Plant-hire firms need a low, radio-controlled carrier on rubber tracks. Their customers move paving, plants and building material through gates and over lawns, and sometimes indoors, so it must run on a battery. The operator walks beside it. It works in rain, mud and grit, and is hosed down afterwards. Hirers treat it roughly, so one side's running gear must come off as a unit, with hand tools, and be replaced by a spare. The machine and the handset each need a two-channel emergency stop. Parked without power, it must hold on its steepest slope.

The maker is a sheet-metal and welding shop with some machining. Its press brake can't close a deep, narrow channel, and no single piece may need more than €2,500 of tooling.

| Target | Value |
|---|---|
| Yearly volume | 100 |
| Factory cost | under €10,000 |
| Payload | 1,000 kg |
| Level speed, laden | 4 km/h |
| Slope, laden, for one minute | 20° |
| Rated drive power and battery | 3 kW, 51.2 V |
| Width / length | at most 860 / 1,400 mm |
| Loading height | at most 500 mm |
| Sill cleared between the tracks | 35 mm |
| Empty mass | at most 500 kg |
| Mean ground pressure, laden | at most 50 kPa |
| Laden range on the level | 5 km |
| Charging, 230 V 16 A IEC 60309 lead | at most 4 h |
| Lashing points | 4, at 3 kN each |

It must carry a 1,200 x 800 mm pallet. Existing attachments need 34 mm square sockets at both ends, 480 mm apart and 413 mm above the floor, with 13 mm cross holes 26 mm from the mouth; the rear also has a middle socket. Existing stakes need 20 mm square holes, 60 mm deep, at the corners.

## Design

**What the brief asks of the drive and frame**

I allow 420 kg for the machine, so 1,420 kg laden, or 13.9 kN. Rolling resistance on soft ground I take as 6%, or 836 N. The sprocket's pitch radius is 149 mm.

- 20° slope: 13,930 × sin 20° / 2 × 0.149 = 355 Nm a side, about 420 Nm with rolling resistance.
- Laden turn on dry concrete at 0.8 friction: 0.8 × 13,930 × 0.9 / (4 × 0.6) × 0.149 = 620 Nm a side, some 680 with rolling resistance. I design for 710 Nm. This case, not the slope, sizes the drive.
- Sill or kerb: one roller or idler may carry half the machine, 7 kN.

**1. Tracks outside, hull between, deck over both**

Tracks 180 mm wide at 600 mm centres give a 780 mm machine. With 900 mm between wheel centres, the ground pressure is 13,930 / (2 × 0.9 × 0.18) = 43 kPa. A 72 mm pitch, 38 links and 13 teeth give exactly those centres: 38 × 72 = 2 × 900 + 13 × 72. The hull is 344 mm wide, 352 at its front panel, and leaves at least 34 mm to each track. The deck lies over both at 450 mm.

**2. Two gearmotors back to back on the sprocket axis**

Motors in the hull with chains to the sprockets would be easier to reach. But the hull's floor is 747 mm long, and the battery's bay takes 450 of it. That leaves about 200 mm in front, which the electrics need, and under 100 mm behind; a 244 mm motor fits neither. Direct drive loses too: 710 Nm is 42 times the 17 Nm that a 190 mm motor gives at the controller's 120 A.

So each side has a 1.5 kW motor and a bought 50:1 planetary wheel gearbox.

- Torque: 5 × 50 × 0.94 = 235 Nm rated and 17 × 50 × 0.94 = 799 Nm peak, against 710 asked and the gearbox's 900.
- Speed: 71 rpm at the sprocket is 3,560 rpm at the motor, within its 3,600.
- Parking: a spring-applied 16 Nm brake holds 16 × 50 = 800 Nm against 355.

The motors are frameless, in our own turned casings, so that motor, brake and encoder share 126 mm of length.

**3. Fixed rollers, no bogies**

Bogies would ride more softly, but they add pivots and bushes on both sides. Nobody rides this machine and it does 4 km/h, so the cost aim decides for three fixed rollers a side. Each carries 2.3 kN laden. Its two 6205 bearings have a static rating of about 7.8 kN each, against 3.5 kN each on a kerb taken straight; a turn on the kerb adds side load, and has to be tested. Welded saddles carry the shafts; the M12 end bolts only hold them in.

**4. A tensioner that keeps its preload**

A bare screw gives nothing when a stone jams in the track. A spring between frame and idler gives way, but 15 mm of take-up would cost it 15 × 300 = 4.5 kN. I shut the spring in a pack on its own rod, and a separate nut moves the whole pack.

- Preload: 300 N/mm × 39 mm = 11.7 kN. Peak drive torque puts 2 × 799 / 0.149 = 10.7 kN on the idler, so it stays put. In braking the gearbox's losses add to that: 2 × 17 × 50 / 0.94 / 0.149 = 12.1 kN. Before release the preload must rise, with the spring's tolerance counted, or the braking current be capped.
- At the 15 mm stop the force is 16.2 kN and 30 mm of track is free. Lifting the track over 18 mm of tooth takes π × 18 = 57 mm.
- Idler axle, 30 mm: 8,100 × 22.5 / 2,615 = 70 MPa, at the bearing, where the bolt's hole still reaches in.

The pack draws back 50 mm to fit a track.

**5. Track frames that bolt on**

Welding the frames to the hull would save pads and dowels, but a hirer couldn't swap a side. Each frame meets two 70 mm square cross members with eight M12 bolts, and a 12 mm dowel at each pad. The brake can't close the channel, so the outer side and roof are one 6 mm folded plate and the 8 mm inner side is welded in. Both are S355: I estimate 272 MPa in the outer plate for a laden turn with an idler on a kerb, still to be tested.

**6. A deck that drains**

A full sheet under the deck panel would hold water. The 2 mm sheet therefore stops short of the frame and reaches it only by tabs. Two 40 x 40 x 3 tubes run the whole length, and their ends are the outer attachment sockets; a short third tube is the middle one at the rear. Four outriggers tie the long tubes to the aprons beside the lashing points: 3,000 × 120 / 4,660 = 77 MPa. Stakes pass through the rim into welded sockets.

**7. Battery, stops and downhill running**

The 51.2 V, 50 Ah battery lies low in the hull. Stop button and handset each break two channels of a safety relay, which cuts the contactor, the controller's enable and the brakes' supply. The charger's mains contact is in the same chain, so the machine can't drive off on its cord. Charging stops at 90%, to leave room for energy from descents; a braking resistor takes the rest.

**Making**

- Hull, deck and frames: laser-cut and folded sheet with sawn tube, welded and powder-coated. No press tools.
- Rollers, idlers and sprocket hubs: sand-cast ductile iron, turned. Waist and dish stay as cast.
- Sprockets: C45, milled and hardened.
- Shafts and axles: turned C45. Rotor shafts: stainless, to spare the encoder magnet's field.
- Motor casings and shields: turned 6061. Deck panel: routed plywood.
- Bought: tracks, gearboxes, motor sets, brakes, battery, controller, charger, safety relay, radio.

**Assembly and service**

1. Weld and coat hull, deck, frames and forks.
2. Bolt each gearbox into its frame and build the motor on it along the axis; then hub and sprocket.
3. Preload the spring pack in a press and slide it in with its idler. Fit the rollers, lever the track on and tighten it through the side hatch.
4. Fit the electrics and battery, and bolt on both track units. Each motor's single lead hangs in a loop to a keyed plug under the hull's tail.
5. Close the lid, bolt on the deck and test every stop with the tracks lifted.

**Check against the brief**

- Payload 1,000 kg: to be proved by a load test.
- 4 km/h: met, at 3,560 of 3,600 rpm; 1.5 kW still gives some 190 Nm a side there, against 62 of rolling resistance.
- 20° for one minute: torque met, 420 of 799 Nm; motor heating to be tested. Rated torque alone climbs only about 9.5°.
- Parking on 20°: met, 800 against 355 Nm.
- 3 kW and 51.2 V: met, with 2 × 1.5 kW on a 51.2 V battery.
- Width 780 of 860, length 1,236 of 1,400, loading height 450 of 500 mm: met.
- Sill 35 mm: met. The motors clear the floor by 46 mm and the gearbox flanges by 43.
- Mass, at most 500 kg: met. Adding up the pieces gives nearer 440 kg than the 420 allowed above, so the first machine gets weighed.
- Ground pressure: met, 44 of 50 kPa at 440 kg empty.
- Range: 8.3 MJ × 0.75 / 836 N = 7.4 km; to be tested.
- Charging: 45 Ah at 15 A is 3 h of the 4 allowed; met.
- Lashing: outriggers at 77 MPa, of S235's 235; bars and their welds to be pull-tested.
- Pallet: carried over its full length, with 10 mm overhang a side.
- Attachment sockets: met, 34 mm square, 480 apart and 413 up, with 13 mm holes 26 from the mouth. Stake holes: met, 20 mm square and 60 deep.
- Two-channel stops: the machine's is met by the circuit. The handset isn't in the model yet, and must be chosen with a two-channel stop button. Both to be tested on each machine.
- Exchange of a side: met by layout, with eight bolts, one plug and the rubber band that bridges the motors.
- Rain, mud and hosing: to be tested.
- Yearly volume, tooling limit and cost: not costed. Sheet work without dies, fixed rollers and bought gearboxes serve them, but the parts list and the castings' patterns have to be priced before release.

Two trade-offs remain. The motors are closed in, so a brake or encoder is reached only with its track unit off. And with the battery at 90%, a laden 15° descent fills it after some 400 m; then the carrier slows, to a stop if need be.

design.py (build123d, millimetres) builds the pieces and their assembly, and ends with product, the parts list, where each made piece names the folder of its shop programs. Its other words: bodies: what moves as one, the first standing still; joins: how the copies of a body hold; joints: a tree, each at 0 in the pose drawn; stops: copies that meet at the end of a range; couples: gears, screws, belts and cables; rolls: how it runs on the floor; springs: their two ends; cables: drawn only; order: each copy with the way it comes from, and how far; show: about six seconds of the product at work; along: threaded on before the wire is fixed; carries: the load of its use; yearly: how many are made in a year; spec: the ratings, loads, sizes and flows of such a product; drives: what moves each axis; tools: tool points with their payload. Part 1 of 4:

FILE: design.py
"""Radio-controlled tracked load carrier for 1,000 kg. The control panel faces -y; +x is the machine's left."""

from functools import cache
from math import cos, degrees, pi, radians, sin, sqrt, tan

from build123d import *


# Tracks, 180 x 72 x 38, and the wheels that they run on
TRACK_X, TRACK_W, PITCH, LINKS, TEETH = 300, 180, 72, 38, 13
CORD_R = TEETH * PITCH / (2 * pi)
WHEEL_Y, WHEEL_Z = (LINKS - TEETH) * PITCH / 4, 168
BELT_IN_R, BELT_OUT_R, TREAD_R = 136, 155, WHEEL_Z
HORN_H, HORN_X = 24, (14, 32)
WINDOW_L, WINDOW_W = 34, 26
FIRST_BLOCK_Y, GROOVE_RIB_AT, GROOVE_RIB_H = 365, 20, 3
SEAM_R, SEAM_DEPTH = 151, 0.8  # the mould's seam round both edges
ROLLER_D, ROLLER_W, ROLLER_TREAD, ROLLER_WAIST_D = 120, 108, 18, 66
ROLLER_YS, ROLLER_Z = (228, 0, -193), WHEEL_Z - BELT_IN_R + ROLLER_D / 2
ROLLER_BEARING = (25, 52, 15)  # 6205
ROLLER_CLIP, ROLLER_SPACER_D, ROLLER_SEAT = (55, 2), 32, 31  # DIN 472 ring, seal land and the bearing's inner face
IDLER_BEARING = (30, 72, 19)  # 6306
IDLER_CLIP, IDLER_SPACER_D, IDLER_SEAT = (75, 2.5), 40, 15
IDLER_HUB_D, IDLER_W, IDLER_RIB, IDLER_DRUM_R, IDLER_DRUM_W, IDLER_WEB = 96, 84, 24, 109, 44, 18
SEAL_W, AXLE_SINK_D = 7, 27.2
SADDLE_T, SADDLE_WALL, SADDLE_PLAY = 6, 10, 0.4  # saddles locate the wheels' spacers and carry their load
SHIM_T = 1  # at each end of a wheel's shaft; 0.5 to 2, chosen to fill what welding and coating leave
WHEEL_FIT, AXLE_PLAY, BOND_PLAY = 0.02, 0.02, 0.04  # outer rings tight (N7), inner rings sliding (g6), room for retaining compound

# Track frame
CHANNEL_W, CHANNEL_T, CHANNEL_R, INNER_T = 140, 6, 8, 8
CHANNEL_Y, CHANNEL_Z = (-497, 275), (79, 262)
CHANNEL_IN = CHANNEL_W / 2 - CHANNEL_T
NOSE_TOP, NOSE_BOTTOM = (-443, 238), (-412, 110)
IDLER_SLOT_W, IDLER_SLOT_Y = 58, -280
END_PLATE_T, PLATE_T = 10, 12
HATCH_Y, HATCH_Z, HATCH_L, HATCH_H, HATCH_T, HATCH_BOLTS = 88, 184, 140, 120, 6, 120
OPENING_Y, HATCH_OPENING, WELD_NUT_HOLE = 99, (70, 92), 10.5  # over the adjuster's nuts; DIN 929 M8
RAIL_Y, RAIL_L, RAIL_W, RAIL_H, RAIL_SCREWS = 6, 300, 20, 27, (-110, 0, 110)
RAIL_THREAD, STRIP_SINK_D, STRIP_SINK, STRIP_BEVEL = 14, 10.5, 11, 9  # the wear strip has 8 to wear above its screws' heads
STRIP_T = WHEEL_Z + BELT_IN_R - CHANNEL_Z[1] - RAIL_H
CROSS_YS, CROSS_SIDE, CROSS_WALL, VENT_D = (114, -320), 70, 4, 8
PAD_L, PAD_H, PAD_T, FLANGE_T, PAD_BOLTS = 150, 80, 16, 10, (112, 40)  # the drive plate is as thick as the pads
DOWEL_D, DOWEL_FIT, DRIVE_PLATE_Y = 12, 0.04, 40
PAD_U = TRACK_X - CHANNEL_IN - INNER_T - PAD_T

# Tensioner: the spring is shut in a pack on its rod, and a nut at a bulkhead moves the whole pack, so taking up the track costs no preload.
# At 300 N/mm its preload of 11.7 kN stands above the 10.7 kN that drive or brake put on the idler. A stone drives it back to its stop at 16 kN,
# which frees 30 of track; 57 would lift the track off the teeth
TENSION_Z, TENSION_TRAVEL, RECOIL = 195, 50, 15  # the spring floats on its tube, and lies high enough to stay off the rollers' treads
ARM_IN, ARM_H, BRIDGE_Y = 50, 50, -253
GUIDE_Y, GUIDE_H, GUIDE_PLAY, SEAT_PLAY = (-355, -215), 10, 1.2, 1
SPRING_WIRE, SPRING_D, SPRING_L, SPRING_FREE, SPRING_COILS = 19, 98, 265, 304, 9  # its closed ends are also ground flat
ROD_D, ROD_PITCH, ROD_THREADS = 20, 2.5, (120, 32)  # rear and front
NUT_H, WASHER_T = 18, 3  # M20
SEAT_Y = BRIDGE_Y + SPRING_L
ADJUSTER_Y, ADJUSTER_LOW = SEAT_Y + PLATE_T + TENSION_TRAVEL + NUT_H + WASHER_T, 120
ROD_Y = (BRIDGE_Y - PLATE_T - 29, ADJUSTER_Y + PLATE_T + 33)  # the rear end has 15 of thread to spare, for a track that has stretched
STOP_TUBE_D, STOP_TUBE_WALL = 54, 2  # it also guides the spring

# Drive; U is the distance from the machine's middle plane along the sprocket axis
DRUM_D, BAND_W, BAND_T = 244, 36, 2
BAND_D = DRUM_D - 1  # stretched over both casings, and caught between their shoulders
CASING_U, SKIRT_D, SKIRT_U = (12, 120), 216, 68
STATOR_D, STATOR_BORE, STACK_U, WINDING = 190, 120, (80, 108), 7.5
STATOR_FIT, STATOR_KEY_SUNK = 0.2, 3  # shrunk into the casing at 150 C, it stays tight to 110 C; the key clocks it and takes the torque beyond
SPIGOT_PLAY, COVER_SPIGOT = 0.12, (3, 5)  # of shields and cover; height and wall of the cover's spigot
MOTOR_TILT = 22.5  # half a pitch of the gearbox's screws, so that the lead leaves the gland downhill
PIN_D, PIN_L, PIN_SUNK, PIN_FIT, PIN_PLAY = 4, 12, 8, 0.02, 0.3  # a spigot centres each joint of a motor, and one dowel clocks it
TIE_R, COVER_R, COVER_T, GLAND_U, GLAND_SEAT_R = 102, 114, 4, 38, 120
COVER_THREAD, GLAND_SEAT_D, INPUT_SINK = 12, 36, (15, 9)
REAR_SHIELD_U, LEAD_HOLE_R, LEAD_HOLE_D = 58, 79, 25
FRONT_BEARING, FRONT_BEARING_U = (25, 52, 15), 112  # 6205
REAR_BEARING, REAR_BEARING_U = (20, 47, 14), 62  # 6204
SHAFT_U, SHAFT_ROTOR_D, SHAFT_END_D, SHAFT_COLLAR_D, MAGNET_SEAT = (20, 165), 30, 19, 33, (6.1, 3)
KEY_W, KEY_L, KEY_SUNK, KEY_FIT, KEY_US = 6, 18, 3.5, 0.03, (46, 94, 152)  # DIN 6885 keys of brake, rotor and sun in P9 seats
SHAFT_SEATS = (REAR_BEARING[0] + 0.01, SHAFT_ROTOR_D - BOND_PLAY, FRONT_BEARING[0] + 0.01)  # bearings k5, the rotor bonded
BRAKE_D, BRAKE_U, BRAKE_BOLT_R, FRICTION_PLATE_T = 127, 20, 56, 2
ENCODER_BOLT_R, ENCODER_PILOT = 14, (16, 2)
GEARBOX_D, GEARBOX_U, GEARBOX_FLANGE_T, GEARBOX_BOLT_R, LOBE_R = 208, 134, 12, 118, 16
GEARBOX_SPIGOT_D, INPUT_PILOT_D, INPUT_BOLT_R, RATIO = 190, 110, 65, 50  # the front shield's screws stand on the seat round its pilot
TAPER_BEARING, TAPER_US, OUTPUT_SEAL_U = (80, 110, 20), (180, 202), 223  # 32916
SEAL_LIPS = (1.1, 0.65)  # how far the free lips of output and input seal reach into their shafts
OUTPUT_U, OUTPUT_PILOT_D, OUTPUT_BOLT_R = 250, 80, 60
RELEASE_U, RELEASE_D, RELEASE_SUNK = OUTPUT_U + 8, 24, 20
HUB_BORE, HUB_D, HUB_FLOOR, HUB_FLANGE_D, HUB_FLANGE_T = 160, 172, 10, 220, 14
SPROCKET_T, SPROCKET_TIP_R, SPROCKET_BOLT_R, SPROCKET_BOLTS, SPROCKET_SINK = 20, 154, 99, 5, 12.5
SPROCKET_U, SPROCKET_SINK_D, SPROCKET_SINK_R = TRACK_X - SPROCKET_T / 2, 20, 1
MOTOR_LEAD_D, CORE_D, SENSE_D, GLAND_D, GLAND_L = 17, 6.5, 4, 25, (10, 21)
MOTOR_CORES = [(-4.2, 0, CORE_D), (2.1, 3.7, CORE_D), (2.1, -3.7, CORE_D), (-3.5, 6.2, SENSE_D), (-3.5, -6.2, SENSE_D), (7.2, 0, 3)]

# Hull
HULL_X, HULL_T, HULL_Z = 172, 5, (137, 370)
FRONT_Y, STEP_Y, TAIL_Y, TAIL_Z = -550, 205, 455, 298
SHEET_T, RETURN_L = 4, 24
FLOOR_Z, INSIDE_X = HULL_Z[0] + HULL_T, HULL_X - HULL_T
FIT_GAP = 0.25  # between plates that are welded
CROSS_Z = HULL_Z[0] - CROSS_SIDE / 2
TOP_T, TOP_WINDOW = 12, (252, 940, -45)  # width, length and middle
TOP_Z = HULL_Z[1] + TOP_T
LID_T, LID_W, LID_L = 4, 320, 996
LID_GASKET_T, LID_GAP, LID_SPACER_D = 3, 2, 12  # the foam is squeezed by a third, down to spacers that lie in it
LID_SCREWS = [(s * 145, y) for s in (-1, 1) for y in (-480, -320, -160, 0, 160, 300, 420)] + [(0, -530), (0, 440)]
BULKHEAD_YS, BULKHEAD_FLANGE = (-345, 105), 34
LOOM_X, LOOM_ZS, GROMMET_D = 144, (190, 285), 25
LEDGE_W, LEDGE_T, LEDGE_Y, LEDGE_LIP, LEDGE_BACK_W = 266, 4, (-603, -518), 22, 312
LEDGE_BOLTS, BRACKET_T, BRACKET_Z = [(s * x, 112) for s in (-1, 1) for x in (104, 136)], 8, 98

# Front panel
CONTROLS_X, STOP_Z, DISPLAY_Z, KEY_Z = -72, 303, 232, 178
SWITCH_D, DISPLAY_D, SWITCH_DEPTH, KEY_NOTCH = 22, 52, 45, (3.2, 13)
LAMP_X, LAMP_Z, LAMP_L, LAMP_H, LAMP_SCREWS = 113, 353, 90, 28, 74
LAMP_TAPER, LAMP_END_H, LAMP_LEDS, LAMP_NOTCH = 21, 17, 17, 9.5
DOOR_X, DOOR_Z, DOOR_W, DOOR_H, DOOR_T, DOOR_GAP, DOOR_LAP = 88, 238, 144, 182, 3, 4, 15
DOOR_Y = FRONT_Y - DOOR_GAP
DOOR_SEAL_W, DOOR_SEAL_T, DOOR_SEAL_WALL = 8, 5.5, 1  # hollow; squeezed by 1.5 at 0.1 N a mm of its length, it pushes with 60 N
HINGE_X, HINGE_Y, HINGE_ZS, HINGE_D, HINGE_L, HINGE_PIN_D = 168, -556, (308, 168), 12, 20, 6
EYE_D, DOOR_LIFT = HINGE_D - 0.6, 1
LATCH_X, LATCH_D, LATCH_FLATS = 55, 16, 14
# Each fitting in the hull's skin comes with a flat gasket (outside, bore) in a groove under its flange
GASKETS = {"Latch": (21, 17), "Stop": (27.5, 23.5), "Key": (31, 27), "Display": (57.5, 53.5), "Lamp": (20, 12), "Inlet": (46, 39), "Antenna": (17, 13), "Socket": (46, 39)}
GASKET_T, GASKET_GROOVE = 1, 0.8

# Electrics
BATTERY_SIZE, BATTERY_Y, TRAY_T = (240, 440, 187), -120, 3
MAT_T, MAT_FITTED, MAT_W, MAT_SPAN = 6, 4, 60, 290  # two foam strips press the battery against its straps
BATTERY_Z = FLOOR_Z + TRAY_T + MAT_FITTED
BATTERY_TOP = BATTERY_Z + BATTERY_SIZE[2]
STRAP_X, STRAP_W, STRAP_SCREW = 95, 30, 22
PLATE_Y, PLATE_W, PLATE_TOP, PLATE_FOOT, PLATE_SCREW = -425, 244, 340, 34, (114, -404)
ISOLATOR_AT, FUSE_AT, MINUS_AT, CONTACTOR_AT = (85, 190), (35, 198), (15, 285), (-35, 190)
SAFETY_AT, RECEIVER_AT, CONVERTER_AT, BOARD_AT, WIRE_HOLE_AT = (-68, 190), (-68, 290), (-70, 253), (55, 290), (-4, 234)
PRECHARGE_RELAY_AT, PRECHARGE_RELAY_SIZE = (92, 304), (30, 40, 30)
PRECHARGE_AT, PRECHARGE_SIZE, PRECHARGE_TAGS = (-32, 320), (50, 15, 16), 66  # the resistor's case, and its length over the tags
FRONT_UNITS = {"Isolator": ISOLATOR_AT, "Fuse holder": FUSE_AT, "Safety relay": SAFETY_AT, "Receiver": RECEIVER_AT}
BACK_UNITS = {"Converter": CONVERTER_AT, "Minus post": MINUS_AT, "Contactor": CONTACTOR_AT, "Precharge relay": PRECHARGE_RELAY_AT, "Precharge resistor": PRECHARGE_AT}
EAR_T, STUD_H, FUSE_BOSS = 4, 20, (20, 40)
EARS = {"Isolator": [(-24, -24), (24, 24)], "Fuse holder": [(0, -36), (0, 36)], "Minus post": [(-19, 0), (19, 0)], "Contactor": [(0, -34), (0, 34)],
        "Safety relay": [(0, -34), (0, 34)], "Converter": [(-42, 0), (42, 0)], "Receiver": [(-42, 0), (42, 0)],
        "Precharge relay": [(0, -25), (0, 25)], "Precharge resistor": [(-20, -12), (20, 12)]}
BOARD_SIZE, BOARD_T, BOARD_HOLES, STANDOFF_L = (120, 80), 1.6, (108, 68), 12
BOARD_PLUGS = {"supply": (2, -28), "key": (-16, -31), "stop": (-44, 19), "receiver": (-40, 2), "display": (-36, -31), "safety relay": (-38, -15),
               "contactor": (20, -28), "controller": (42, -16), "battery": (-2, 30), "right lamp": (-28, 31), "left lamp": (36, 30),
               "precharge relay": (18, 30), "charger": (42, 15), "thermal switch": (42, 0)}
CONTROLLER_Z, CONTROLLER_SIZE, CONTROLLER_SCREWS, MOTOR_PLUG_Y = 192, (176, 90, 56), (150, 66), 168  # it stands on the tail's wall, which cools it
SOCKET_Y, SOCKET_D, SOCKET_L, SOCKET_SCREWS, SOCKET_ELBOW, MOTOR_PLUG_L = 240, 36, 22, (40, 40), (32, 21), 64  # the elbow's width, and the height of its outlet
RESISTOR_AT, RESISTOR_SIZE, RESISTOR_SCREWS, UNIT_THREAD = (142, 320), (40, 190, 30), (-80, 80), 10
POSTS = {"Battery plug": (44, 16), "Data plug": (16, 12), "Charge plug": (26, 14), "Controller plug": (30, 22), "Signal plug": (20, 12)}  # each plug has a post of its own size, with one corner cut off
POST_H, PLUG_WALL, PLUG_H, CONTROLLER_PLUG_H, OUTLET_H, OUTLET_L, POLE_PITCH = 12, 4, 24, 28, 14, 26, 30
CHARGER_Y, CHARGER_SIZE, CHARGER_SCREWS, SIGNAL_AT = 350, (184, 120, 60), (204, 84), (70, 38)
INLET_Z, INLET_D, INLET_SCREWS, ANTENNA_AT, EARTH_AT = 338, 36, (52, 52), (-LOOM_X, 328), (70, 418)

# Deck
DECK_W, DECK_L, DECK_Z, DECK_EDGE, DECK_RIM = 780, 1230, 450, 70, 36
PANEL_T, DECK_SHEET_T, WINDOW_R, BOLT_WELL_D, PANEL_SINK_D = 15, 2, 4, 26, 18
TUBE, TUBE_WALL, TUBE_R, TUBE_X = 40, 3, 6, 240
TUBE_Z = DECK_Z - PANEL_T - DECK_SHEET_T - TUBE / 2
TUBE_END = DECK_L / 2 - SHEET_T
LONG_BOLT_Y, CROSS_BOLT_X, CROSS_TUBE_Y, HITCH_TUBE_Y = 152, 157, 237, 430
DECK_BOLTS = [(a * x, b * y) for x, y in ((TUBE_X, LONG_BOLT_Y), (CROSS_BOLT_X, CROSS_TUBE_Y)) for a in (-1, 1) for b in (-1, 1)]
PANEL_SCREWS = [(a * x, b * y) for x, y in ((337, 150), (337, 450), (190, 558)) for a in (-1, 1) for b in (-1, 1)]
NOTCH_Y, NOTCH_W, NOTCH_H = 176, 36, 27
OUTRIGGER_L = DECK_W / 2 - SHEET_T - TUBE_X - TUBE / 2
LASHING_D, LASHING_L = 12, 80  # a strap's hook bears on this bar behind each notch
RIM_HOLE_IN, RIM_SQUARE, RIM_HOLE_YS = 22, 20, (455, 530)
RIM_X, RIM_Y, RIM_UNDER = DECK_W / 2 - RIM_HOLE_IN, DECK_L / 2 - RIM_HOLE_IN, DECK_Z - SHEET_T
RIM_NUTS = [(a * RIM_X, b * y) for y in RIM_HOLE_YS for a in (-1, 1) for b in (-1, 1)]  # M8 for side boards and pallet corners
# A stanchion goes 60 deep; 300 N at 500 above the deck puts 2.8 kN on the rim and 2.5 kN on the socket's foot
STANCHION_WALL, STANCHION_L, FOOT_LAND, FOOT_DRAIN_D = 2.5, 56, 8, 12
# The sheet ends under the panel's edge, and only its tabs reach the aprons: water falls through, and the rim is open to the powder from below
DRIP, TAB_W, TAB_R, TAB_XS, TAB_YS = 4, 40, 5, (0, 80, 160, TUBE_X), (0, 120, CROSS_TUBE_Y, 365, 492)
DRAIN_D, DRAIN_XS, DRAIN_YS = 24, (70, 160, 305), (60, 170, 330, 510)  # they drain and air the panel's underside in each bay
GUTTER_W, GUTTER_L, GUTTER_AT = 5, 20, 20  # slots that lead from each bolt's well over both sides of its tube
BUSH_D, PIN_HOLE_D, PIN_HOLE_IN = 24, 13, 22

CLEAR = {3: 3.4, 4: 4.5, 5: 5.5, 6: 6.6, 8: 9, 10: 11, 12: 13.5}
BASE = (Align.CENTER, Align.CENTER, Align.MIN)
UNDER = (Align.CENTER, Align.CENTER, Align.MAX)


# Sketches that several pieces share

def outline(points, plane=Plane.XY):
    """A closed outline; a third number rounds that corner."""
    with BuildSketch() as sketch:
        Polygon(*[p[:2] for p in points], align=None)
        for p in points:
            if len(p) > 2:
                fillet(sketch.vertices().sort_by_distance((*p[:2], 0))[0], p[2])
    face = sketch.sketch.face()
    return plane * (face if face.normal_at().Z > 0 else -face)


def folded(path, t, r, plane):
    """The section of a sheet that is folded square along its middle line."""
    sides = []
    for side in (1, -1):
        line = []
        for k, p in enumerate(path):
            ways = [(Vector(b) - Vector(a)).normalized() for a, b in zip(path, path[1:])][max(k - 1, 0):k + 1]
            corner = Vector(p) + sum((Vector(-w.Y, w.X) for w in ways), Vector()) * (side * t / 2)
            radius = [r if ways[0].cross(ways[1]).Z * side > 0 else r + t] if len(ways) == 2 else []
            line.append((corner.X, corner.Y, *radius))
        sides += line[::side]
    return outline(sides, plane)


def half_section(points):
    """The half section (radius, z) of a round piece; a third number chamfers that corner."""
    corners = []
    for before, p, after in zip([points[-1], *points], points, [*points[1:], points[0]]):
        here = Vector(p[:2])
        corners += [here + (Vector(q[:2]) - here).normalized() * p[2] for q in (before, after)] if len(p) > 2 else [here]
    return outline([(c.X, c.Y) for c in corners], Plane.XZ)


def bolt_circle(r, count, start=0):
    return [(r * cos(radians(start + 360 * k / count)), r * sin(radians(start + 360 * k / count))) for k in range(count)]


def grid(size, y=0):
    return [(a * size[0] / 2, y + b * size[1] / 2) for a in (-1, 1) for b in (-1, 1)]


def plate_holes(units):
    """The screw holes of these units on the electrics plate, as (x, z); those behind it are turned round."""
    return [(at[0] + (-x if name in BACK_UNITS else x), at[1] + z) for name, at in units.items() for x, z in EARS[name]]


# Deck

def make_deck_frame():
    t, x, y, bend = SHEET_T, DECK_W / 2, DECK_L / 2, 2 * SHEET_T
    with BuildPart() as part:
        for plane, half, run in ((Plane.XZ, x, y), (Plane.YZ, y, x)):
            mid = half - t / 2
            extrude(folded([(-mid, -DECK_EDGE), (-mid, -t / 2), (mid, -t / 2), (mid, -DECK_EDGE)], t, t, plane), amount=run - bend, both=True)
        # The aprons meet corner to corner below the bends, for a fillet weld that is ground round
        with Locations(*[(s * (x - t / 2), 0, -DECK_EDGE) for s in (-1, 1)]):
            Box(t, 2 * (y - t - FIT_GAP), DECK_EDGE - bend - 2, align=BASE)
        with Locations(*[(0, s * (y - t / 2), -DECK_EDGE) for s in (-1, 1)]):
            Box(2 * (x - t - FIT_GAP), t, DECK_EDGE - bend - 2, align=BASE)
        chamfer(part.edges().group_by(Axis.Z)[0].filter_by(lambda e: e.length < 2 * t), 5)
        with BuildSketch():
            RectangleRounded(DECK_W - 2 * DECK_RIM, DECK_L - 2 * DECK_RIM, WINDOW_R)
            # Holes in the rim for stanchions and side boards
            with Locations(*grid((2 * RIM_X, 2 * RIM_Y))):
                RectangleRounded(RIM_SQUARE, RIM_SQUARE, STANCHION_WALL)
            with Locations(*RIM_NUTS):
                Circle(WELD_NUT_HOLE / 2)
        extrude(amount=-t, mode=Mode.SUBTRACT)
        # Strap notches
        w, low = NOTCH_W / 2, -DECK_EDGE
        for at in (-NOTCH_Y, NOTCH_Y):
            notch = [(at - w - 8, low), (at - w, low, 5), (at - w, low + NOTCH_H, 6), (at + w, low + NOTCH_H, 6), (at + w, low, 5), (at + w + 8, low), (at + w + 8, low - 5), (at - w - 8, low - 5)]
            extrude(outline(notch, Plane.YZ), amount=x, both=True, mode=Mode.SUBTRACT)
        # Accessory sockets: two in front, three at the rear
        for way, xs in ((1, (-TUBE_X, TUBE_X)), (-1, (-TUBE_X, 0, TUBE_X))):
            with BuildSketch(Plane.XZ):
                with Locations(*[(at, TUBE_Z - DECK_Z) for at in xs]):
                    RectangleRounded(TUBE - 2 * TUBE_WALL, TUBE - 2 * TUBE_WALL, 4)
            extrude(amount=way * y, mode=Mode.SUBTRACT)
    return part.part


def make_deck_sheet():
    x, y = DECK_W / 2 - DECK_RIM - DRIP, DECK_L / 2 - DECK_RIM - DRIP
    with BuildPart() as part:
        with BuildSketch() as plan:
            Rectangle(2 * x, 2 * y)
            with Locations(*[(0, at) for at in sorted({s * at for at in TAB_YS for s in (-1, 1)})]):
                Rectangle(DECK_W - 2 * (SHEET_T + FIT_GAP), TAB_W)
            with Locations(*[(at, 0) for at in sorted({s * at for at in TAB_XS for s in (-1, 1)})]):
                Rectangle(TAB_W, 2 * TUBE_END)
            fillet(plan.vertices().filter_by(lambda v: abs(v.X) < x + 1 and abs(v.Y) < y + 1), TAB_R)
            with Locations(*DECK_BOLTS):
                Circle(CLEAR[12] / 2, mode=Mode.SUBTRACT)
            for bolts, start in ((DECK_BOLTS[:4], 0), (DECK_BOLTS[4:], 90)):
                with Locations(*bolts), PolarLocations(GUTTER_AT, 2, start):
                    SlotOverall(GUTTER_L, GUTTER_W, mode=Mode.SUBTRACT)
            with Locations(*PANEL_SCREWS):
                Circle(CLEAR[8] / 2, mode=Mode.SUBTRACT)
            with Locations(*[p for u in DRAIN_XS for v in DRAIN_YS for p in grid((2 * u, 2 * v))]):
                Circle(DRAIN_D / 2, mode=Mode.SUBTRACT)
        extrude(amount=DECK_SHEET_T)
    return part.part


def make_deck_panel():
    with BuildPart() as part:
        with BuildSketch():
            RectangleRounded(DECK_W - 2 * DECK_RIM - 2, DECK_L - 2 * DECK_RIM - 2, WINDOW_R)
        extrude(amount=-PANEL_T)
        with Locations(*DECK_BOLTS):
            Hole(BOLT_WELL_D / 2)
        with Locations(*PANEL_SCREWS):
            CounterSinkHole(CLEAR[8] / 2, PANEL_SINK_D / 2, counter_sink_angle=90)
    return part.part


def square_tube(side, wall, r):
    with BuildSketch(Plane.YZ) as section:
        RectangleRounded(side, side, r)
        RectangleRounded(side - 2 * wall, side - 2 * wall, r - wall, mode=Mode.SUBTRACT)
    return section.sketch


def deck_tube(length, bushes, pins):
    with BuildPart() as part:
        extrude(square_tube(TUBE, TUBE_WALL, TUBE_R), amount=length / 2, both=True)
        for at in bushes:
            with Locations((at, 0, 0)):
                Cylinder((BUSH_D + 0.3) / 2, TUBE, mode=Mode.SUBTRACT)
        for at in pins:
            with Locations((at, 0, 0)):
                Cylinder(PIN_HOLE_D / 2, TUBE, rotation=(90, 0, 0), mode=Mode.SUBTRACT)
    return part.part


def make_long_tube():
    return deck_tube(2 * TUBE_END, (-LONG_BOLT_Y, LONG_BOLT_Y), (PIN_HOLE_IN - TUBE_END, TUBE_END - PIN_HOLE_IN))


def make_cross_tube():
    with BuildPart() as part:
        add(deck_tube(2 * TUBE_X - TUBE, (-CROSS_BOLT_X, CROSS_BOLT_X), ()))
        with Locations((0, 0, -TUBE / 2)):
            Hole(VENT_D / 2, TUBE_WALL)  # vent and drain
    return part.part


def make_outrigger():
    return deck_tube(OUTRIGGER_L, (), ())


def make_lashing_bar():
    with BuildPart() as part:
        Cylinder(LASHING_D / 2, LASHING_L, align=BASE)
    return part.part


STANCHION_TUBE = RIM_SQUARE + 2 * STANCHION_WALL


def make_stanchion_socket():
    with BuildPart() as part:
        extrude(square_tube(STANCHION_TUBE, STANCHION_WALL, 2 * STANCHION_WALL), amount=STANCHION_L)
    return part.part


def make_socket_foot():
    """The floor of a stanchion's socket, which it ties to both aprons; local x and y point out of the corner."""
    out, inward = RIM_HOLE_IN - SHEET_T, -STANCHION_TUBE / 2 - FOOT_LAND
    with BuildPart() as part:
        extrude(outline([(inward, inward, 10), (out, inward), (out, out, 4), (inward, out)]), amount=SHEET_T)
        Hole(FOOT_DRAIN_D / 2)
    return part.part


HITCH_L = TUBE_END - HITCH_TUBE_Y - TUBE / 2


def make_hitch_socket():
    return deck_tube(HITCH_L, (), (HITCH_L / 2 - PIN_HOLE_IN,))


def bush(outside, bore, length, edge=0.5):
    with BuildPart() as part:
        revolve(half_section([(bore / 2, 0, edge), (outside / 2, 0, edge), (outside / 2, length, edge), (bore / 2, length, edge)]), Axis.Z)
    return part.part


def make_deck_bush():
    return bush(BUSH_D, CLEAR[12], TUBE_Z + TUBE / 2 - TOP_Z)


# Hull

def make_hull_tub():
    mid, low, front = HULL_X - HULL_T / 2, HULL_Z[0] + HULL_T / 2, FRONT_Y + 2 * SHEET_T
    with BuildPart() as part:
        extrude(folded([(-mid, HULL_Z[1]), (-mid, low), (mid, low), (mid, HULL_Z[1])], HULL_T, HULL_T, Plane.XZ.offset(-front)), amount=front - TAIL_Y)
        # The tail stands over the drive drum
        extrude(outline([(STEP_Y, 0), (TAIL_Y, 0), (TAIL_Y, TAIL_Z), (STEP_Y, TAIL_Z, 8)], Plane.YZ), amount=HULL_X, both=True, mode=Mode.SUBTRACT)
        with Locations(Plane.XY.offset(FLOOR_Z)):
            with Locations(*[(s * PLATE_SCREW[0], PLATE_SCREW[1]) for s in (-1, 1)]):
                Hole(2.5, HULL_T)  # M5
    return part.part


SOCKETS = [(s * GLAND_U, SOCKET_Y) for s in (-1, 1)]
SOCKET_SPOTS = [(at + x, y) for at, _ in SOCKETS for x, y in grid(SOCKET_SCREWS, SOCKET_Y)]
RESISTOR_SPOTS = [(RESISTOR_AT[0], RESISTOR_AT[1] + y) for y in RESISTOR_SCREWS]


def make_hull_tail():
    t, x = SHEET_T, INSIDE_X - FIT_GAP
    with BuildPart() as part:
        path = [(STEP_Y - t / 2, FLOOR_Z), (STEP_Y - t / 2, TAIL_Z + t / 2), (TAIL_Y - t / 2, TAIL_Z + t / 2), (TAIL_Y - t / 2, HULL_Z[1])]
        extrude(folded(path, t, t, Plane.YZ), amount=x, both=True)
        fillet(part.edges().filter_by(Axis.Y).group_by(Axis.Z)[0], HULL_T)
        with Locations(Plane.XZ.offset(t - STEP_Y)):
            with Locations(*grid(CONTROLLER_SCREWS, CONTROLLER_Z)):
                Hole(CLEAR[5] / 2, t)
        with Locations(Plane.XZ.offset(t - TAIL_Y)):
            with Locations((0, INLET_Z)):
                Hole((INLET_D + 1) / 2, t)
            with Locations(*grid(INLET_SCREWS, INLET_Z)):
                Hole(2, t)  # M4
            with Locations(ANTENNA_AT):
                Hole(6.25, t)
        with Locations(Plane.XY.offset(TAIL_Z + t)):
            with Locations(*grid(CHARGER_SCREWS, CHARGER_Y), *SOCKET_SPOTS):
                Hole(2, t)  # M4
            with Locations(*SOCKETS):
                Hole((SOCKET_D + 0.5) / 2, t)
            with Locations(*RESISTOR_SPOTS):
                Hole(CLEAR[5] / 2, t)
    return part.part


def make_front_panel():
    """The reliefs at its two lower corners are welded shut with the seam to the tub."""
    t, bend = SHEET_T, 2 * SHEET_T
    x, low = HULL_X + t / 2, HULL_Z[0] - t / 2
    with BuildPart() as part:
        extrude(folded([(-x, RETURN_L), (-x, t / 2), (x, t / 2), (x, RETURN_L)], t, t, Plane.XY.offset(HULL_Z[0] + t)), amount=HULL_Z[1] - HULL_Z[0] - t)
        extrude(folded([(t / 2, HULL_Z[1]), (t / 2, low), (RETURN_L, low)], t, t, Plane.YZ), amount=HULL_X + t - bend, both=True)
        with BuildSketch(Plane.XZ):
            with Locations((DOOR_X, DOOR_Z)):
                RectangleRounded(DOOR_W - 2 * DOOR_LAP, DOOR_H - 2 * DOOR_LAP, 8)
            with Locations((CONTROLS_X, STOP_Z), (CONTROLS_X, KEY_Z)):
                Circle((SWITCH_D + 0.5) / 2)  # IEC 60947-5-1 cut-out
            with Locations((CONTROLS_X, KEY_Z)):
                Rectangle(*KEY_NOTCH, align=(Align.CENTER, Align.MIN))  # its notch keeps the key switch from turning
            with Locations((CONTROLS_X, DISPLAY_Z)):
                Circle((DISPLAY_D + 0.5) / 2)
            with Locations((-LAMP_X, LAMP_Z), (LAMP_X, LAMP_Z)):
                Circle(4.5)
                with Locations((-LAMP_SCREWS / 2, 0), (LAMP_SCREWS / 2, 0)):
                    Circle(2)  # M4
        extrude(amount=-t, mode=Mode.SUBTRACT)
    return part.part


def make_top_plate():
    x, wing = HULL_X + SHEET_T, TUBE_X + 24
    side = [(x, FRONT_Y, 8), (x, -CROSS_TUBE_Y - 16, 20), (wing, -LONG_BOLT_Y - 14, 20), (wing, -LONG_BOLT_Y + 40, 20), (x, -24, 20),
            (x, 24, 20), (wing, LONG_BOLT_Y - 40, 20), (wing, LONG_BOLT_Y + 14, 20), (x, CROSS_TUBE_Y + 16, 20), (x, TAIL_Y, 4)]
    with BuildPart() as part:
        extrude(outline(side + [(-u, v, r) for u, v, r in reversed(side)]), amount=TOP_T)
        with BuildSketch():
            with Locations((0, TOP_WINDOW[2])):
                RectangleRounded(*TOP_WINDOW[:2], 10)
            with Locations(*DECK_BOLTS):
                Circle(6)  # M12
            with Locations(*LID_SCREWS):
                Circle(3)  # M6
        extrude(amount=TOP_T, mode=Mode.SUBTRACT)
    return part.part


def lid_outline(window):
    with BuildSketch() as sketch:
        with Locations((0, TOP_WINDOW[2])):
            RectangleRounded(LID_W, LID_L, 10)
            if window:
                RectangleRounded(*TOP_WINDOW[:2], 10, mode=Mode.SUBTRACT)
        with Locations(*DECK_BOLTS[4:]):
            Circle(BUSH_D / 2 + 5, mode=Mode.SUBTRACT)
        with Locations(*LID_SCREWS):
            Circle((LID_SPACER_D if window else CLEAR[6]) / 2, mode=Mode.SUBTRACT)
    return sketch.sketch


def make_lid():
    with BuildPart() as part:
        extrude(lid_outline(False), amount=LID_T)
    return part.part


def make_lid_gasket():
    with BuildPart() as part:
        extrude(lid_outline(True), amount=LID_GASKET_T)
    return part.part


def make_bulkhead():
    t = SHEET_T
    with BuildPart() as part:
        extrude(folded([(t / 2, FLOOR_Z), (t / 2, BATTERY_TOP - t / 2), (BULKHEAD_FLANGE, BATTERY_TOP - t / 2)], t, t, Plane.YZ), amount=INSIDE_X - FIT_GAP, both=True)
        fillet(part.edges().filter_by(Axis.Y).group_by(Axis.Z)[0], HULL_T)
        with Locations(Plane.XZ):
            with Locations(*[(s * LOOM_X, z) for s in (-1, 1) for z in LOOM_ZS]):
                Hole(GROMMET_D / 2, t)
        with Locations(*[(s * STRAP_X, STRAP_SCREW, BATTERY_TOP) for s in (-1, 1)]):
            Hole(WELD_NUT_HOLE / 2, t)
    return part.part


def make_battery_tray():
    x = BATTERY_SIZE[0] / 2 + 2 + TRAY_T / 2
    with BuildPart() as part:
        extrude(folded([(-x, 40), (-x, TRAY_T / 2), (x, TRAY_T / 2), (x, 40)], TRAY_T, TRAY_T, Plane.XZ), amount=BATTERY_SIZE[1] / 2 - 40, both=True)
    return part.part


def make_battery_mat():
    with BuildPart() as part:
        with BuildSketch():
            RectangleRounded(BATTERY_SIZE[0] - 10, MAT_W, 10)
        extrude(amount=MAT_T)
    return part.part


STRAP_SPAN = BULKHEAD_YS[1] - BULKHEAD_YS[0] + 2 * STRAP_SCREW


def make_battery_strap():
    with BuildPart() as part:
        with BuildSketch():
            RectangleRounded(STRAP_W, STRAP_SPAN + 28, 5)
            with Locations((0, -STRAP_SPAN / 2), (0, STRAP_SPAN / 2)):
                Circle(CLEAR[8] / 2, mode=Mode.SUBTRACT)
        extrude(amount=SHEET_T)
    return part.part


def make_cross_member():
    with BuildPart() as part:
        extrude(square_tube(CROSS_SIDE, CROSS_WALL, 2 * CROSS_WALL), amount=PAD_U - FLANGE_T, both=True)
        with Locations((0, 0, -CROSS_SIDE / 2)):
            Hole(VENT_D / 2, CROSS_WALL)  # vent and drain
    return part.part


def joint_plate(t, bolt_d, dowel_d):
    with BuildPart() as part:
        with BuildSketch():
            RectangleRounded(PAD_L, PAD_H, 8)
            with Locations(*grid(PAD_BOLTS)):
                Circle(bolt_d / 2, mode=Mode.SUBTRACT)
            Circle(dowel_d / 2, mode=Mode.SUBTRACT)
        extrude(amount=t)
    return part.part


def make_cross_flange():
    return joint_plate(FLANGE_T, CLEAR[12], DOWEL_D + 0.5)


def make_frame_pad():
    return joint_plate(PAD_T, 12, DOWEL_D - DOWEL_FIT)


def make_ledge_bracket():
    x = LEDGE_BACK_W / 2
    with BuildPart() as part:
        extrude(outline([(-x, BRACKET_Z, 6), (x, BRACKET_Z, 6), (x, HULL_Z[0]), (-x, HULL_Z[0])]), amount=BRACKET_T)
        with Locations(*LEDGE_BOLTS):
            Hole(CLEAR[8] / 2)
    return part.part


def make_ledge():
    t, top, x = LEDGE_T, HULL_Z[0] - SHEET_T, LEDGE_BACK_W / 2
    front, back = LEDGE_Y[0] + t / 2, LEDGE_Y[1] - t / 2
    with BuildPart() as part:
        extrude(folded([(front, top - LEDGE_LIP), (front, top - t / 2), (back, top - t / 2), (back, BRACKET_Z)], t, t, Plane.YZ), amount=LEDGE_W / 2, both=True)
        fillet(part.edges().filter_by(Axis.Y).group_by(Axis.Z)[1], 8)
        extrude(outline([(-x, BRACKET_Z, 6), (x, BRACKET_Z, 6), (x, top - 2 * t - 1, 4), (-x, top - 2 * t - 1, 4)], Plane.XZ.offset(-LEDGE_Y[1])), amount=t)
        with Locations(Plane.XZ.offset(t - LEDGE_Y[1])):
            with Locations(*LEDGE_BOLTS):
                Hole(CLEAR[8] / 2, t)
    return part.part


def make_door():
    with BuildPart() as part:
        with BuildSketch():
            RectangleRounded(DOOR_W, DOOR_H, 5)
        extrude(amount=DOOR_T)
        with BuildSketch(Plane.XY.shift_origin((LATCH_X - DOOR_X, 0, 0))):  # the latch's cut-out with two flats
            Circle((LATCH_D + 0.4) / 2)
            Rectangle(2 * LATCH_D, LATCH_FLATS + 0.3, mode=Mode.INTERSECT)
        extrude(amount=DOOR_T, mode=Mode.SUBTRACT)
    return part.part


def make_hinge_post():
    return bush(HINGE_D, HINGE_PIN_D, HINGE_L, 0.6)


def make_hinge_eye():
    return bush(EYE_D, HINGE_PIN_D + 0.3, HINGE_L - 0.3, 0.6)


def make_hinge_leaf():
    with BuildPart() as part:
        extrude(outline([(-16, -8, 3), (0, -8), (0, 8), (-16, 8, 3)]), amount=DOOR_T)
    return part.part


def make_electrics_plate():
    t = SHEET_T
    with BuildPart() as part:
        extrude(folded([(-t / 2, PLATE_TOP), (-t / 2, FLOOR_Z + t / 2), (PLATE_FOOT, FLOOR_Z + t / 2)], t, t, Plane.YZ), amount=PLATE_W / 2, both=True)
        fillet(part.edges().filter_by(Axis.Y).group_by(Axis.Z)[-1], 8)
        with BuildSketch(Plane.XZ):
            with Locations(*plate_holes(FRONT_UNITS | BACK_UNITS)):
                Circle(2)  # M4
            with Locations(FUSE_AT):
                RectangleRounded(FUSE_BOSS[0] + 1, FUSE_BOSS[1] + 1, 3)
            with Locations(ISOLATOR_AT):
                Circle(22.5)
            with Locations(WIRE_HOLE_AT):
                Circle(GROMMET_D / 2)
            with Locations(*[(BOARD_AT[0] + x, z) for x, z in grid(BOARD_HOLES, BOARD_AT[1])]):
                Circle(2.1)  # self-clinching standoffs
        extrude(amount=t, mode=Mode.SUBTRACT)
        with Locations(*[(s * PLATE_SCREW[0], PLATE_SCREW[1] - PLATE_Y, FLOOR_Z + t) for s in (-1, 1)]):
            Hole(CLEAR[5] / 2, t)
    return part.part


def make_interlock_board():
    with BuildPart() as part:
        with BuildSketch():
            Rectangle(*BOARD_SIZE)
            with Locations(*grid(BOARD_HOLES)):
                Circle(1.6, mode=Mode.SUBTRACT)
        extrude(amount=BOARD_T)
    return part.part


# Track frame

NOSE_SLOPE = (NOSE_TOP[0] - CHANNEL_Y[0]) / (CHANNEL_Z[1] - NOSE_TOP[1])


def side_outline(top):
    """The side of the track frame up to that height, with the holes of the roller bolts."""
    (front, rear), low = CHANNEL_Y, CHANNEL_Z[0]
    with BuildSketch() as sketch:
        add(outline([(rear, low), (rear, top), (NOSE_TOP[0] - (CHANNEL_Z[1] - top) * NOSE_SLOPE, top), (front, NOSE_TOP[1], 8), (front, NOSE_BOTTOM[1], 8), (NOSE_BOTTOM[0], low)]))
        with Locations(*[(y, ROLLER_Z) for y in ROLLER_YS]):
            Circle(6.25, mode=Mode.SUBTRACT)
        with Locations((ROLLER_YS[2] + 24, low)):
            SlotOverall(46, 12, rotation=90, mode=Mode.SUBTRACT)
    return sketch.sketch


@cache
def make_right_side_plate():
    """The outer side and the top of the track frame's channel."""
    t, half, bend = CHANNEL_T, CHANNEL_W / 2, CHANNEL_R + CHANNEL_T
    (front, rear), top = CHANNEL_Y, CHANNEL_Z[1]
    with BuildPart() as part:
        path = [(t / 2 - half, top - bend - 1), (t / 2 - half, top - t / 2), (half - t / 2, top - t / 2)]
        extrude(folded(path, t, CHANNEL_R, Plane.XZ.offset(-rear)), amount=rear - front)
        # The nose is cut off on a straight line of the blank that crosses the bend
        with Locations((bend - half, NOSE_TOP[0], top)):
            Box(CHANNEL_W, 100, 2 * bend, align=(Align.MIN, Align.MAX, Align.CENTER), mode=Mode.SUBTRACT)
        slices = [Wire.make_polygon([(bend - half - r * sin(f * pi / 2), y, top - bend + r * cos(f * pi / 2)) for end in [NOSE_TOP[0] - f * bend * NOSE_SLOPE]
                                     for r, y in ((CHANNEL_R - 2, end), (bend + 2, end), (bend + 2, front - 5), (CHANNEL_R - 2, front - 5))]) for f in (k / 6 for k in range(7))]
        add(Solid.make_loft(slices), mode=Mode.SUBTRACT)
        split(bisect_by=Plane.XY.offset(top - bend))
        extrude(Plane.YZ.offset(-half) * side_outline(top - bend), amount=t)
        with BuildSketch(Plane.XY.offset(top)):
            with Locations((0, front)):
                SlotOverall(2 * (IDLER_SLOT_Y - front), IDLER_SLOT_W, rotation=90)
        extrude(amount=-t, mode=Mode.SUBTRACT)
        with BuildSketch(Plane.YZ):
            with Locations((OPENING_Y, HATCH_Z)):
                RectangleRounded(*HATCH_OPENING, 10)
            with Locations(*[(HATCH_Y + s * HATCH_BOLTS / 2, HATCH_Z) for s in (-1, 1)]):
                Circle(WELD_NUT_HOLE / 2)
        extrude(amount=-half, mode=Mode.SUBTRACT)
    return part.part


def make_left_side_plate():
    with BuildPart() as part:
        add(mirror(make_right_side_plate(), Plane.YZ, mode=Mode.PRIVATE))
    return part.part


def make_inner_side_plate():  # welded in, as the brake can't fold so deep a channel
    with BuildPart() as part:
        extrude(side_outline(CHANNEL_Z[1] - CHANNEL_T), amount=INNER_T / 2, both=True)
    return part.part


def make_end_plate():
    """Local x points outboard; it stands a little proud of the channel."""
    inner, outer, gap, (low, top) = CHANNEL_IN + INNER_T, CHANNEL_W / 2 + 2, ROLLER_W / 2 + 3, CHANNEL_Z
    with BuildPart() as part:
        extrude(outline([(-inner, low), (-gap, low), (-gap, WHEEL_Z, 10), (gap, WHEEL_Z, 10), (gap, low), (outer, low, 4), (outer, top + 4, 10), (-inner, top + 4, 10)]), amount=END_PLATE_T / 2, both=True)
    return part.part


def make_drive_plate():
    """About the sprocket axis; local x points forward. It stays deep as far as the end plate, where the track's pull bends it most."""
    r, reach, low = GEARBOX_BOLT_R + LOBE_R, WHEEL_Y - DRIVE_PLATE_Y, CROSS_Z + PAD_H / 2 + 10 - WHEEL_Z
    top, heel = CHANNEL_Z[1] - 2 * CHANNEL_T - WHEEL_Z, WHEEL_Y - ROLLER_YS[0] - 26
    with BuildPart() as part:
        with BuildSketch():
            Circle(r)
            add(outline([(70, -112), (heel, CHANNEL_Z[0] - WHEEL_Z, 15), (heel, low, 15), (reach, low, 10), (reach, top, 10), (heel, top, 30), (70, 112)]))
            Circle((GEARBOX_SPIGOT_D + 0.1) / 2, mode=Mode.SUBTRACT)
            with Locations(*bolt_circle(GEARBOX_BOLT_R, 8, MOTOR_TILT)):
                Circle(6, mode=Mode.SUBTRACT)  # M12
        extrude(amount=PAD_T / 2, both=True)
    return part.part


def make_guide_strip():
    with BuildPart() as part:
        Box(PLATE_T, GUIDE_Y[1] - GUIDE_Y[0], GUIDE_H)
    return part.part


def make_adjuster_bulkhead():
    x, low, top = CHANNEL_IN, ADJUSTER_LOW - TENSION_Z, CHANNEL_Z[1] - CHANNEL_T - TENSION_Z
    with BuildPart() as part:
        extrude(outline([(-x, low), (x, low), (x, top, CHANNEL_R), (-x, top, CHANNEL_R)]), amount=PLATE_T)
        Hole((ROD_D + 1) / 2)
    return part.part


def saddle(d, legs):
    """A horseshoe, open toward local -x, for a wheel's spacer; its legs flare to lead that in."""
    slot, r = (d + SADDLE_PLAY) / 2, d / 2 + SADDLE_WALL
    with BuildPart() as part:
        with BuildSketch():
            add(outline([(-legs, -r), (r, -r, r - 6), (r, r, r - 6), (-legs, r)]))
            Circle(slot, mode=Mode.SUBTRACT)
            add(outline([(0, -slot), (0, slot), (5 - legs, slot), (-legs, slot + 2), (-legs, -slot - 2), (5 - legs, -slot)]), mode=Mode.SUBTRACT)
        extrude(amount=SADDLE_T)
    return part.part


def make_roller_saddle():
    return saddle(ROLLER_SPACER_D, ROLLER_Z - CHANNEL_Z[0])


def make_idler_saddle():
    return saddle(IDLER_SPACER_D, IDLER_SPACER_D / 2)


def make_top_rail():
    """Stands on three feet, between the guide horns of the upper run."""
    x = RAIL_L / 2
    feet = [(-x, 0), (-x + 40, 0), (-x + 48, 6), (-44, 6), (-36, 0), (36, 0), (44, 6), (x - 48, 6), (x - 40, 0), (x, 0)]
    with BuildPart() as part:
        extrude(outline(feet + [(x, RAIL_H), (-x, RAIL_H)]), amount=RAIL_W / 2, both=True)
        with Locations(*[Plane(origin=(at, RAIL_H, 0), z_dir=(0, 1, 0)) for at in RAIL_SCREWS]):
            Hole(2.5, RAIL_THREAD)  # M5
            Hole(2.1, RAIL_THREAD + 3)
    return part.part


def make_wear_strip():
    x = RAIL_L / 2
    with BuildPart() as part:
        extrude(outline([(-x, 0), (x, 0), (x, STRIP_T - STRIP_BEVEL), (x - STRIP_BEVEL, STRIP_T), (STRIP_BEVEL - x, STRIP_T), (-x, STRIP_T - STRIP_BEVEL)], Plane.XZ), amount=RAIL_W / 2, both=True)
        with Locations(*[(at, 0, STRIP_T) for at in RAIL_SCREWS]):
            CounterBoreHole(CLEAR[5] / 2, STRIP_SINK_D / 2, STRIP_SINK)
    return part.part


def make_hatch():
    with BuildPart() as part:
        with BuildSketch():
            RectangleRounded(HATCH_L, HATCH_H, 10)
            with Locations((-HATCH_BOLTS / 2, 0), (HATCH_BOLTS / 2, 0)):
                Circle(CLEAR[8] / 2, mode=Mode.SUBTRACT)
        extrude(amount=HATCH_T)
    return part.part

# Rollers, idler and tensioner

def wheel_bore(bearing, clip, seat, half):
    """One bore right through, with a groove for the ring behind each bearing."""
    r, groove = (bearing[1] - WHEEL_FIT) / 2, [(clip[0] / 2, seat), (clip[0] / 2, seat - clip[1] - 0.15)]
    upper = [(r, half, 1), (r, seat), *groove, (r, seat - clip[1] - 0.15)]
    return upper + [(p[0], -p[1], *p[2:]) for p in reversed(upper)]


WAIST_Z, WAIST_DRAFT = ROLLER_W / 2 - ROLLER_TREAD, 6
ROLLER_WAIST = [(ROLLER_D / 2, -WAIST_Z), (ROLLER_WAIST_D / 2, WAIST_DRAFT - WAIST_Z, 3), (ROLLER_WAIST_D / 2, WAIST_Z - WAIST_DRAFT, 3), (ROLLER_D / 2, WAIST_Z)]


def make_roller():
    """The waist, where the guide horns pass, stays as cast."""
    r, half = ROLLER_D / 2, ROLLER_W / 2
    with BuildPart() as part:
        revolve(half_section([(r, -half, 1.5), (r, half, 1.5)] + wheel_bore(ROLLER_BEARING, ROLLER_CLIP, ROLLER_SEAT, half)), Axis.Z)
        revolve(outline(ROLLER_WAIST, Plane.XZ), Axis.Z, mode=Mode.SUBTRACT)
    return part.part


AXLE_THREAD = 24  # depth of the M12 in each end


def axle(d, half):
    r = d / 2
    with BuildPart() as part:
        revolve(half_section([(0, -half), (r, -half, 1), (r, half, 1), (0, half)]), Axis.Z)
        with Locations(Plane.XY.offset(half), Plane.XY.offset(-half).rotated((180, 0, 0))):
            Hole(6, AXLE_THREAD)
            Hole(5.1, AXLE_THREAD + 4)
    return part.part


def make_roller_shaft():
    return axle(ROLLER_BEARING[0] - AXLE_PLAY, CHANNEL_IN - SHIM_T)


def make_roller_spacer():
    return bush(ROLLER_SPACER_D, ROLLER_BEARING[0] + BOND_PLAY, CHANNEL_IN - SHIM_T - ROLLER_SEAT - ROLLER_BEARING[2] - 0.1)


IDLER_DISH = [(IDLER_DRUM_R - 10, IDLER_DRUM_W / 2), (IDLER_DRUM_R - 17, IDLER_WEB / 2, 6), (IDLER_HUB_D / 2 + 2.5, IDLER_WEB / 2, 6), (IDLER_HUB_D / 2, IDLER_W / 2)]
IDLER_RIM = [(BELT_IN_R, IDLER_RIB / 2 - 3), (BELT_IN_R - 3, IDLER_RIB / 2), (IDLER_DRUM_R, IDLER_RIB / 2), (IDLER_DRUM_R, IDLER_DRUM_W / 2)]


def make_idler():
    """The rim is turned; the dish between rim and hub stays as cast."""
    upper = IDLER_RIM + [IDLER_DISH[0], IDLER_DISH[-1]]
    with BuildPart() as part:
        revolve(half_section([(r, -z) for r, z in reversed(upper)] + upper + wheel_bore(IDLER_BEARING, IDLER_CLIP, IDLER_SEAT, IDLER_W / 2)), Axis.Z)
        for s in (-1, 1):
            revolve(outline([(r, s * z, *radius) for r, z, *radius in IDLER_DISH + [(IDLER_DISH[0][0], IDLER_W / 2)]], Plane.XZ), Axis.Z, mode=Mode.SUBTRACT)
    return part.part


def make_idler_axle():
    return axle(IDLER_BEARING[0] - AXLE_PLAY, ARM_IN - SHIM_T)


def make_idler_spacer():
    return bush(IDLER_SPACER_D, IDLER_BEARING[0] + BOND_PLAY, ARM_IN - SHIM_T - IDLER_SEAT - IDLER_BEARING[2] - 0.1)


def fork_arm(side):
    """Local x is the machine's y, local y its z; the countersink lies on the face that looks outward."""
    low, top, rear, neck = TENSION_Z - ARM_H / 2, TENSION_Z + ARM_H / 2, GUIDE_Y[1], GUIDE_Y[0] - TENSION_TRAVEL - 3
    shape = [(rear, low), (rear, top), (neck, top, 6), (neck - 12, 246, 6), (-462, 246, 6), (-494, 230, 6), (-494, 150, 6), (-474, 136, 6), (neck - 12, 136, 6), (neck, low, 6)]
    with BuildPart() as part:
        extrude(outline(shape), amount=PLATE_T / 2, both=True)
        with Locations(Plane(origin=(-WHEEL_Y, WHEEL_Z, side * PLATE_T / 2), z_dir=(0, 0, side))):
            CounterSinkHole(CLEAR[12] / 2, AXLE_SINK_D / 2, counter_sink_angle=90)
    return part.part


def make_right_fork_arm():
    return fork_arm(-1)


def make_left_fork_arm():
    return fork_arm(1)


def make_fork_bridge():
    with BuildPart() as part:
        with BuildSketch():
            Rectangle(2 * ARM_IN, ARM_H)
            Circle(SPRING_D / 2)
        extrude(amount=PLATE_T)
        Hole((ROD_D + 1) / 2)
    return part.part


def make_spring_seat():
    """Welded on the rod; its square top runs under the channel's roof and keeps the rod from turning."""
    r, top = SPRING_D / 2, CHANNEL_Z[1] - CHANNEL_T - SEAT_PLAY - TENSION_Z
    with BuildPart() as part:
        with BuildSketch():
            Circle(r)
            add(outline([(-r, 0), (r, 0), (r, top, 4), (-r, top, 4)]))
        extrude(amount=PLATE_T)
        Hole((ROD_D + 0.4) / 2)
    return part.part


STOP_TUBE_L = SPRING_L - RECOIL
ROD_L = ROD_Y[1] - ROD_Y[0]


def make_stop_tube():
    with BuildPart() as part:
        with BuildSketch():
            Circle(STOP_TUBE_D / 2)
            Circle(STOP_TUBE_D / 2 - STOP_TUBE_WALL, mode=Mode.SUBTRACT)
        extrude(amount=STOP_TUBE_L)
    return part.part


def make_tension_rod():
    with BuildPart() as part:
        revolve(half_section([(0, 0), (ROD_D / 2, 0, 1.8), (ROD_D / 2, -ROD_L, 1.8), (0, -ROD_L)]), Axis.Z)
    return part.part


def make_recoil_spring():
    with BuildPart() as part:
        with BuildSketch():
            Circle(SPRING_D / 2)
            Circle(SPRING_D / 2 - SPRING_WIRE, mode=Mode.SUBTRACT)
        extrude(amount=SPRING_L)
    return part.part


# Drive; each piece has the sprocket axis as its z, measured from the machine's middle but for the sprocket and the motor's cover, which start at 0, and local x points to the gland

def make_sprocket():
    root, flank = BELT_IN_R, 14
    foot = sqrt(root**2 - flank**2)
    with BuildPart() as part:
        with BuildSketch() as plan:
            Circle(root)
            with PolarLocations(0, TEETH):
                add(outline([(foot - 4, -flank - 1.6), (SPROCKET_TIP_R, -7, 4), (SPROCKET_TIP_R, 7, 4), (foot - 4, flank + 1.6)]))
            fillet(plan.vertices().filter_by(lambda v: abs(Vector(v).length - root) < 0.01), 4)
            Circle((HUB_D + 0.1) / 2, mode=Mode.SUBTRACT)
        extrude(amount=SPROCKET_T)
        with Locations(*[(x, y, SPROCKET_T) for x, y in bolt_circle(SPROCKET_BOLT_R, SPROCKET_BOLTS)]):
            CounterBoreHole(CLEAR[12] / 2, SPROCKET_SINK_D / 2, SPROCKET_SINK)
        fillet(part.edges().filter_by(GeomType.CIRCLE).group_by(Axis.Z)[1].filter_by(lambda e: e.radius > CLEAR[12] / 2 + 1), SPROCKET_SINK_R)
    return part.part


def make_sprocket_hub():
    r, floor, rim, flange = HUB_D / 2, OUTPUT_U + HUB_FLOOR, SPROCKET_U + SPROCKET_T + 2, SPROCKET_U - HUB_FLANGE_T
    pilot = (OUTPUT_PILOT_D + 0.05) / 2
    with BuildPart() as part:
        revolve(half_section([(pilot, OUTPUT_U, 1), (r + 2, OUTPUT_U, 2), (r + 2, flange), (HUB_FLANGE_D / 2, flange, 1), (HUB_FLANGE_D / 2, SPROCKET_U, 1), (r, SPROCKET_U),
                              (r, rim, 1), (HUB_BORE / 2, rim, 1), (HUB_BORE / 2, floor), (pilot, floor)]), Axis.Z)
        with Locations(*[(x, y, floor) for x, y in bolt_circle(OUTPUT_BOLT_R, 8, 22.5)]):
            Hole(CLEAR[12] / 2, HUB_FLOOR)
        with Locations(*[(x, y, SPROCKET_U) for x, y in bolt_circle(SPROCKET_BOLT_R, SPROCKET_BOLTS)]):
            Hole(6, HUB_FLANGE_T)  # M12
    return part.part


TIES, COVER_SCREWS, BRAKE_SCREWS, INPUT_SCREWS = bolt_circle(TIE_R, 6, 30), bolt_circle(COVER_R, 6, 30), bolt_circle(BRAKE_BOLT_R, 3, 60), bolt_circle(INPUT_BOLT_R, 6, 30)


# The dowels' seats (x, u, the way that they look): three in the casing, and one in the front shield for the gearbox
CASING_PINS, SHIELD_PIN = [(-COVER_R, CASING_U[0], -1), (-TIE_R, SKIRT_U, -1), (-TIE_R, CASING_U[1], 1)], (-80, GEARBOX_U, 1)
PIN_OUT, STATOR_KEYWAY_R = PIN_L - PIN_SUNK, STATOR_D / 2 + KEY_W - STATOR_KEY_SUNK + 0.3


def pin_seat(x, u, way):
    return Plane(origin=(x, 0, u), z_dir=(0, 0, way))


def make_motor_casing():
    r, mouth, seat, (rear, front) = DRUM_D / 2, (STATOR_D + SPIGOT_PLAY) / 2, (STATOR_D - STATOR_FIT) / 2, CASING_U
    with BuildPart() as part:
        revolve(half_section([(SKIRT_D / 2, rear, 1), (r - BAND_T, rear, 0.5), (r - BAND_T, BAND_W / 2), (r, BAND_W / 2, 0.5), (r, front, 1), (mouth, front, 1), (mouth, STACK_U[1] + 2), (seat, STACK_U[1]),
                              (seat, STACK_U[0]), (STATOR_D / 2 - 4, STACK_U[0]), (STATOR_D / 2 - 4, SKIRT_U), (SKIRT_D / 2, SKIRT_U)]), Axis.Z)
        with Locations((0, 0, SKIRT_U)):
            Box(STATOR_KEYWAY_R, KEY_W, front - SKIRT_U, align=(Align.MIN, Align.CENTER, Align.MIN), mode=Mode.SUBTRACT)
        with Locations(*[pin_seat(*pin) for pin in CASING_PINS]):
            Hole((PIN_D - PIN_FIT) / 2, PIN_SUNK)
            Hole((PIN_D - 0.2) / 2, PIN_SUNK + 2)
        with Locations(*[(x, y, front) for x, y in TIES]):
            Hole(CLEAR[6] / 2, front - SKIRT_U)
        with Locations(*[Plane(origin=(x, y, rear), z_dir=(0, 0, -1)) for x, y in COVER_SCREWS]):
            Hole(2.5, COVER_THREAD)  # M5
            Hole(2.1, COVER_THREAD + 3)
        with Locations(Plane(origin=(r, 0, GLAND_U), z_dir=(1, 0, 0))):
            CounterBoreHole(GLAND_D / 2, GLAND_SEAT_D / 2, r - GLAND_SEAT_R, 20)  # M25 x 1.5 on a spot face
    return part.part


SHIELD_FACE_U = CASING_U[1] - 3


def make_front_shield():
    _, outside, width = FRONT_BEARING
    spigot, pilot, lip = STATOR_D / 2, (INPUT_PILOT_D - 0.05) / 2, FRONT_BEARING_U + width
    with BuildPart() as part:
        revolve(half_section([(outside / 2, FRONT_BEARING_U - 1, 0.5), (34, FRONT_BEARING_U - 1, 1), (34, SHIELD_FACE_U), (spigot, SHIELD_FACE_U, 0.5), (spigot, CASING_U[1]), (DRUM_D / 2, CASING_U[1], 1),
                              (DRUM_D / 2, GEARBOX_U, 2), (pilot, GEARBOX_U), (pilot, GEARBOX_U + 2.5, 0.5), (22, GEARBOX_U + 2.5), (22, lip), (outside / 2, lip)]), Axis.Z)
        with Locations(*[(x, y, GEARBOX_U) for x, y in TIES]):
            Hole(3, GEARBOX_U - CASING_U[1])  # M6
        with Locations(*[Plane(origin=(x, y, SHIELD_FACE_U), z_dir=(0, 0, -1)) for x, y in INPUT_SCREWS]):
            CounterBoreHole(CLEAR[8] / 2, INPUT_SINK[0] / 2, INPUT_SINK[1])
        with Locations(pin_seat(*SHIELD_PIN)):
            Hole((PIN_D - PIN_FIT) / 2, PIN_SUNK)
            Hole((PIN_D - 0.2) / 2, PIN_SUNK + 2)
        with Locations(pin_seat(-TIE_R, CASING_U[1], -1)):
            Hole((PIN_D + PIN_PLAY) / 2, PIN_OUT + 2)
    return part.part
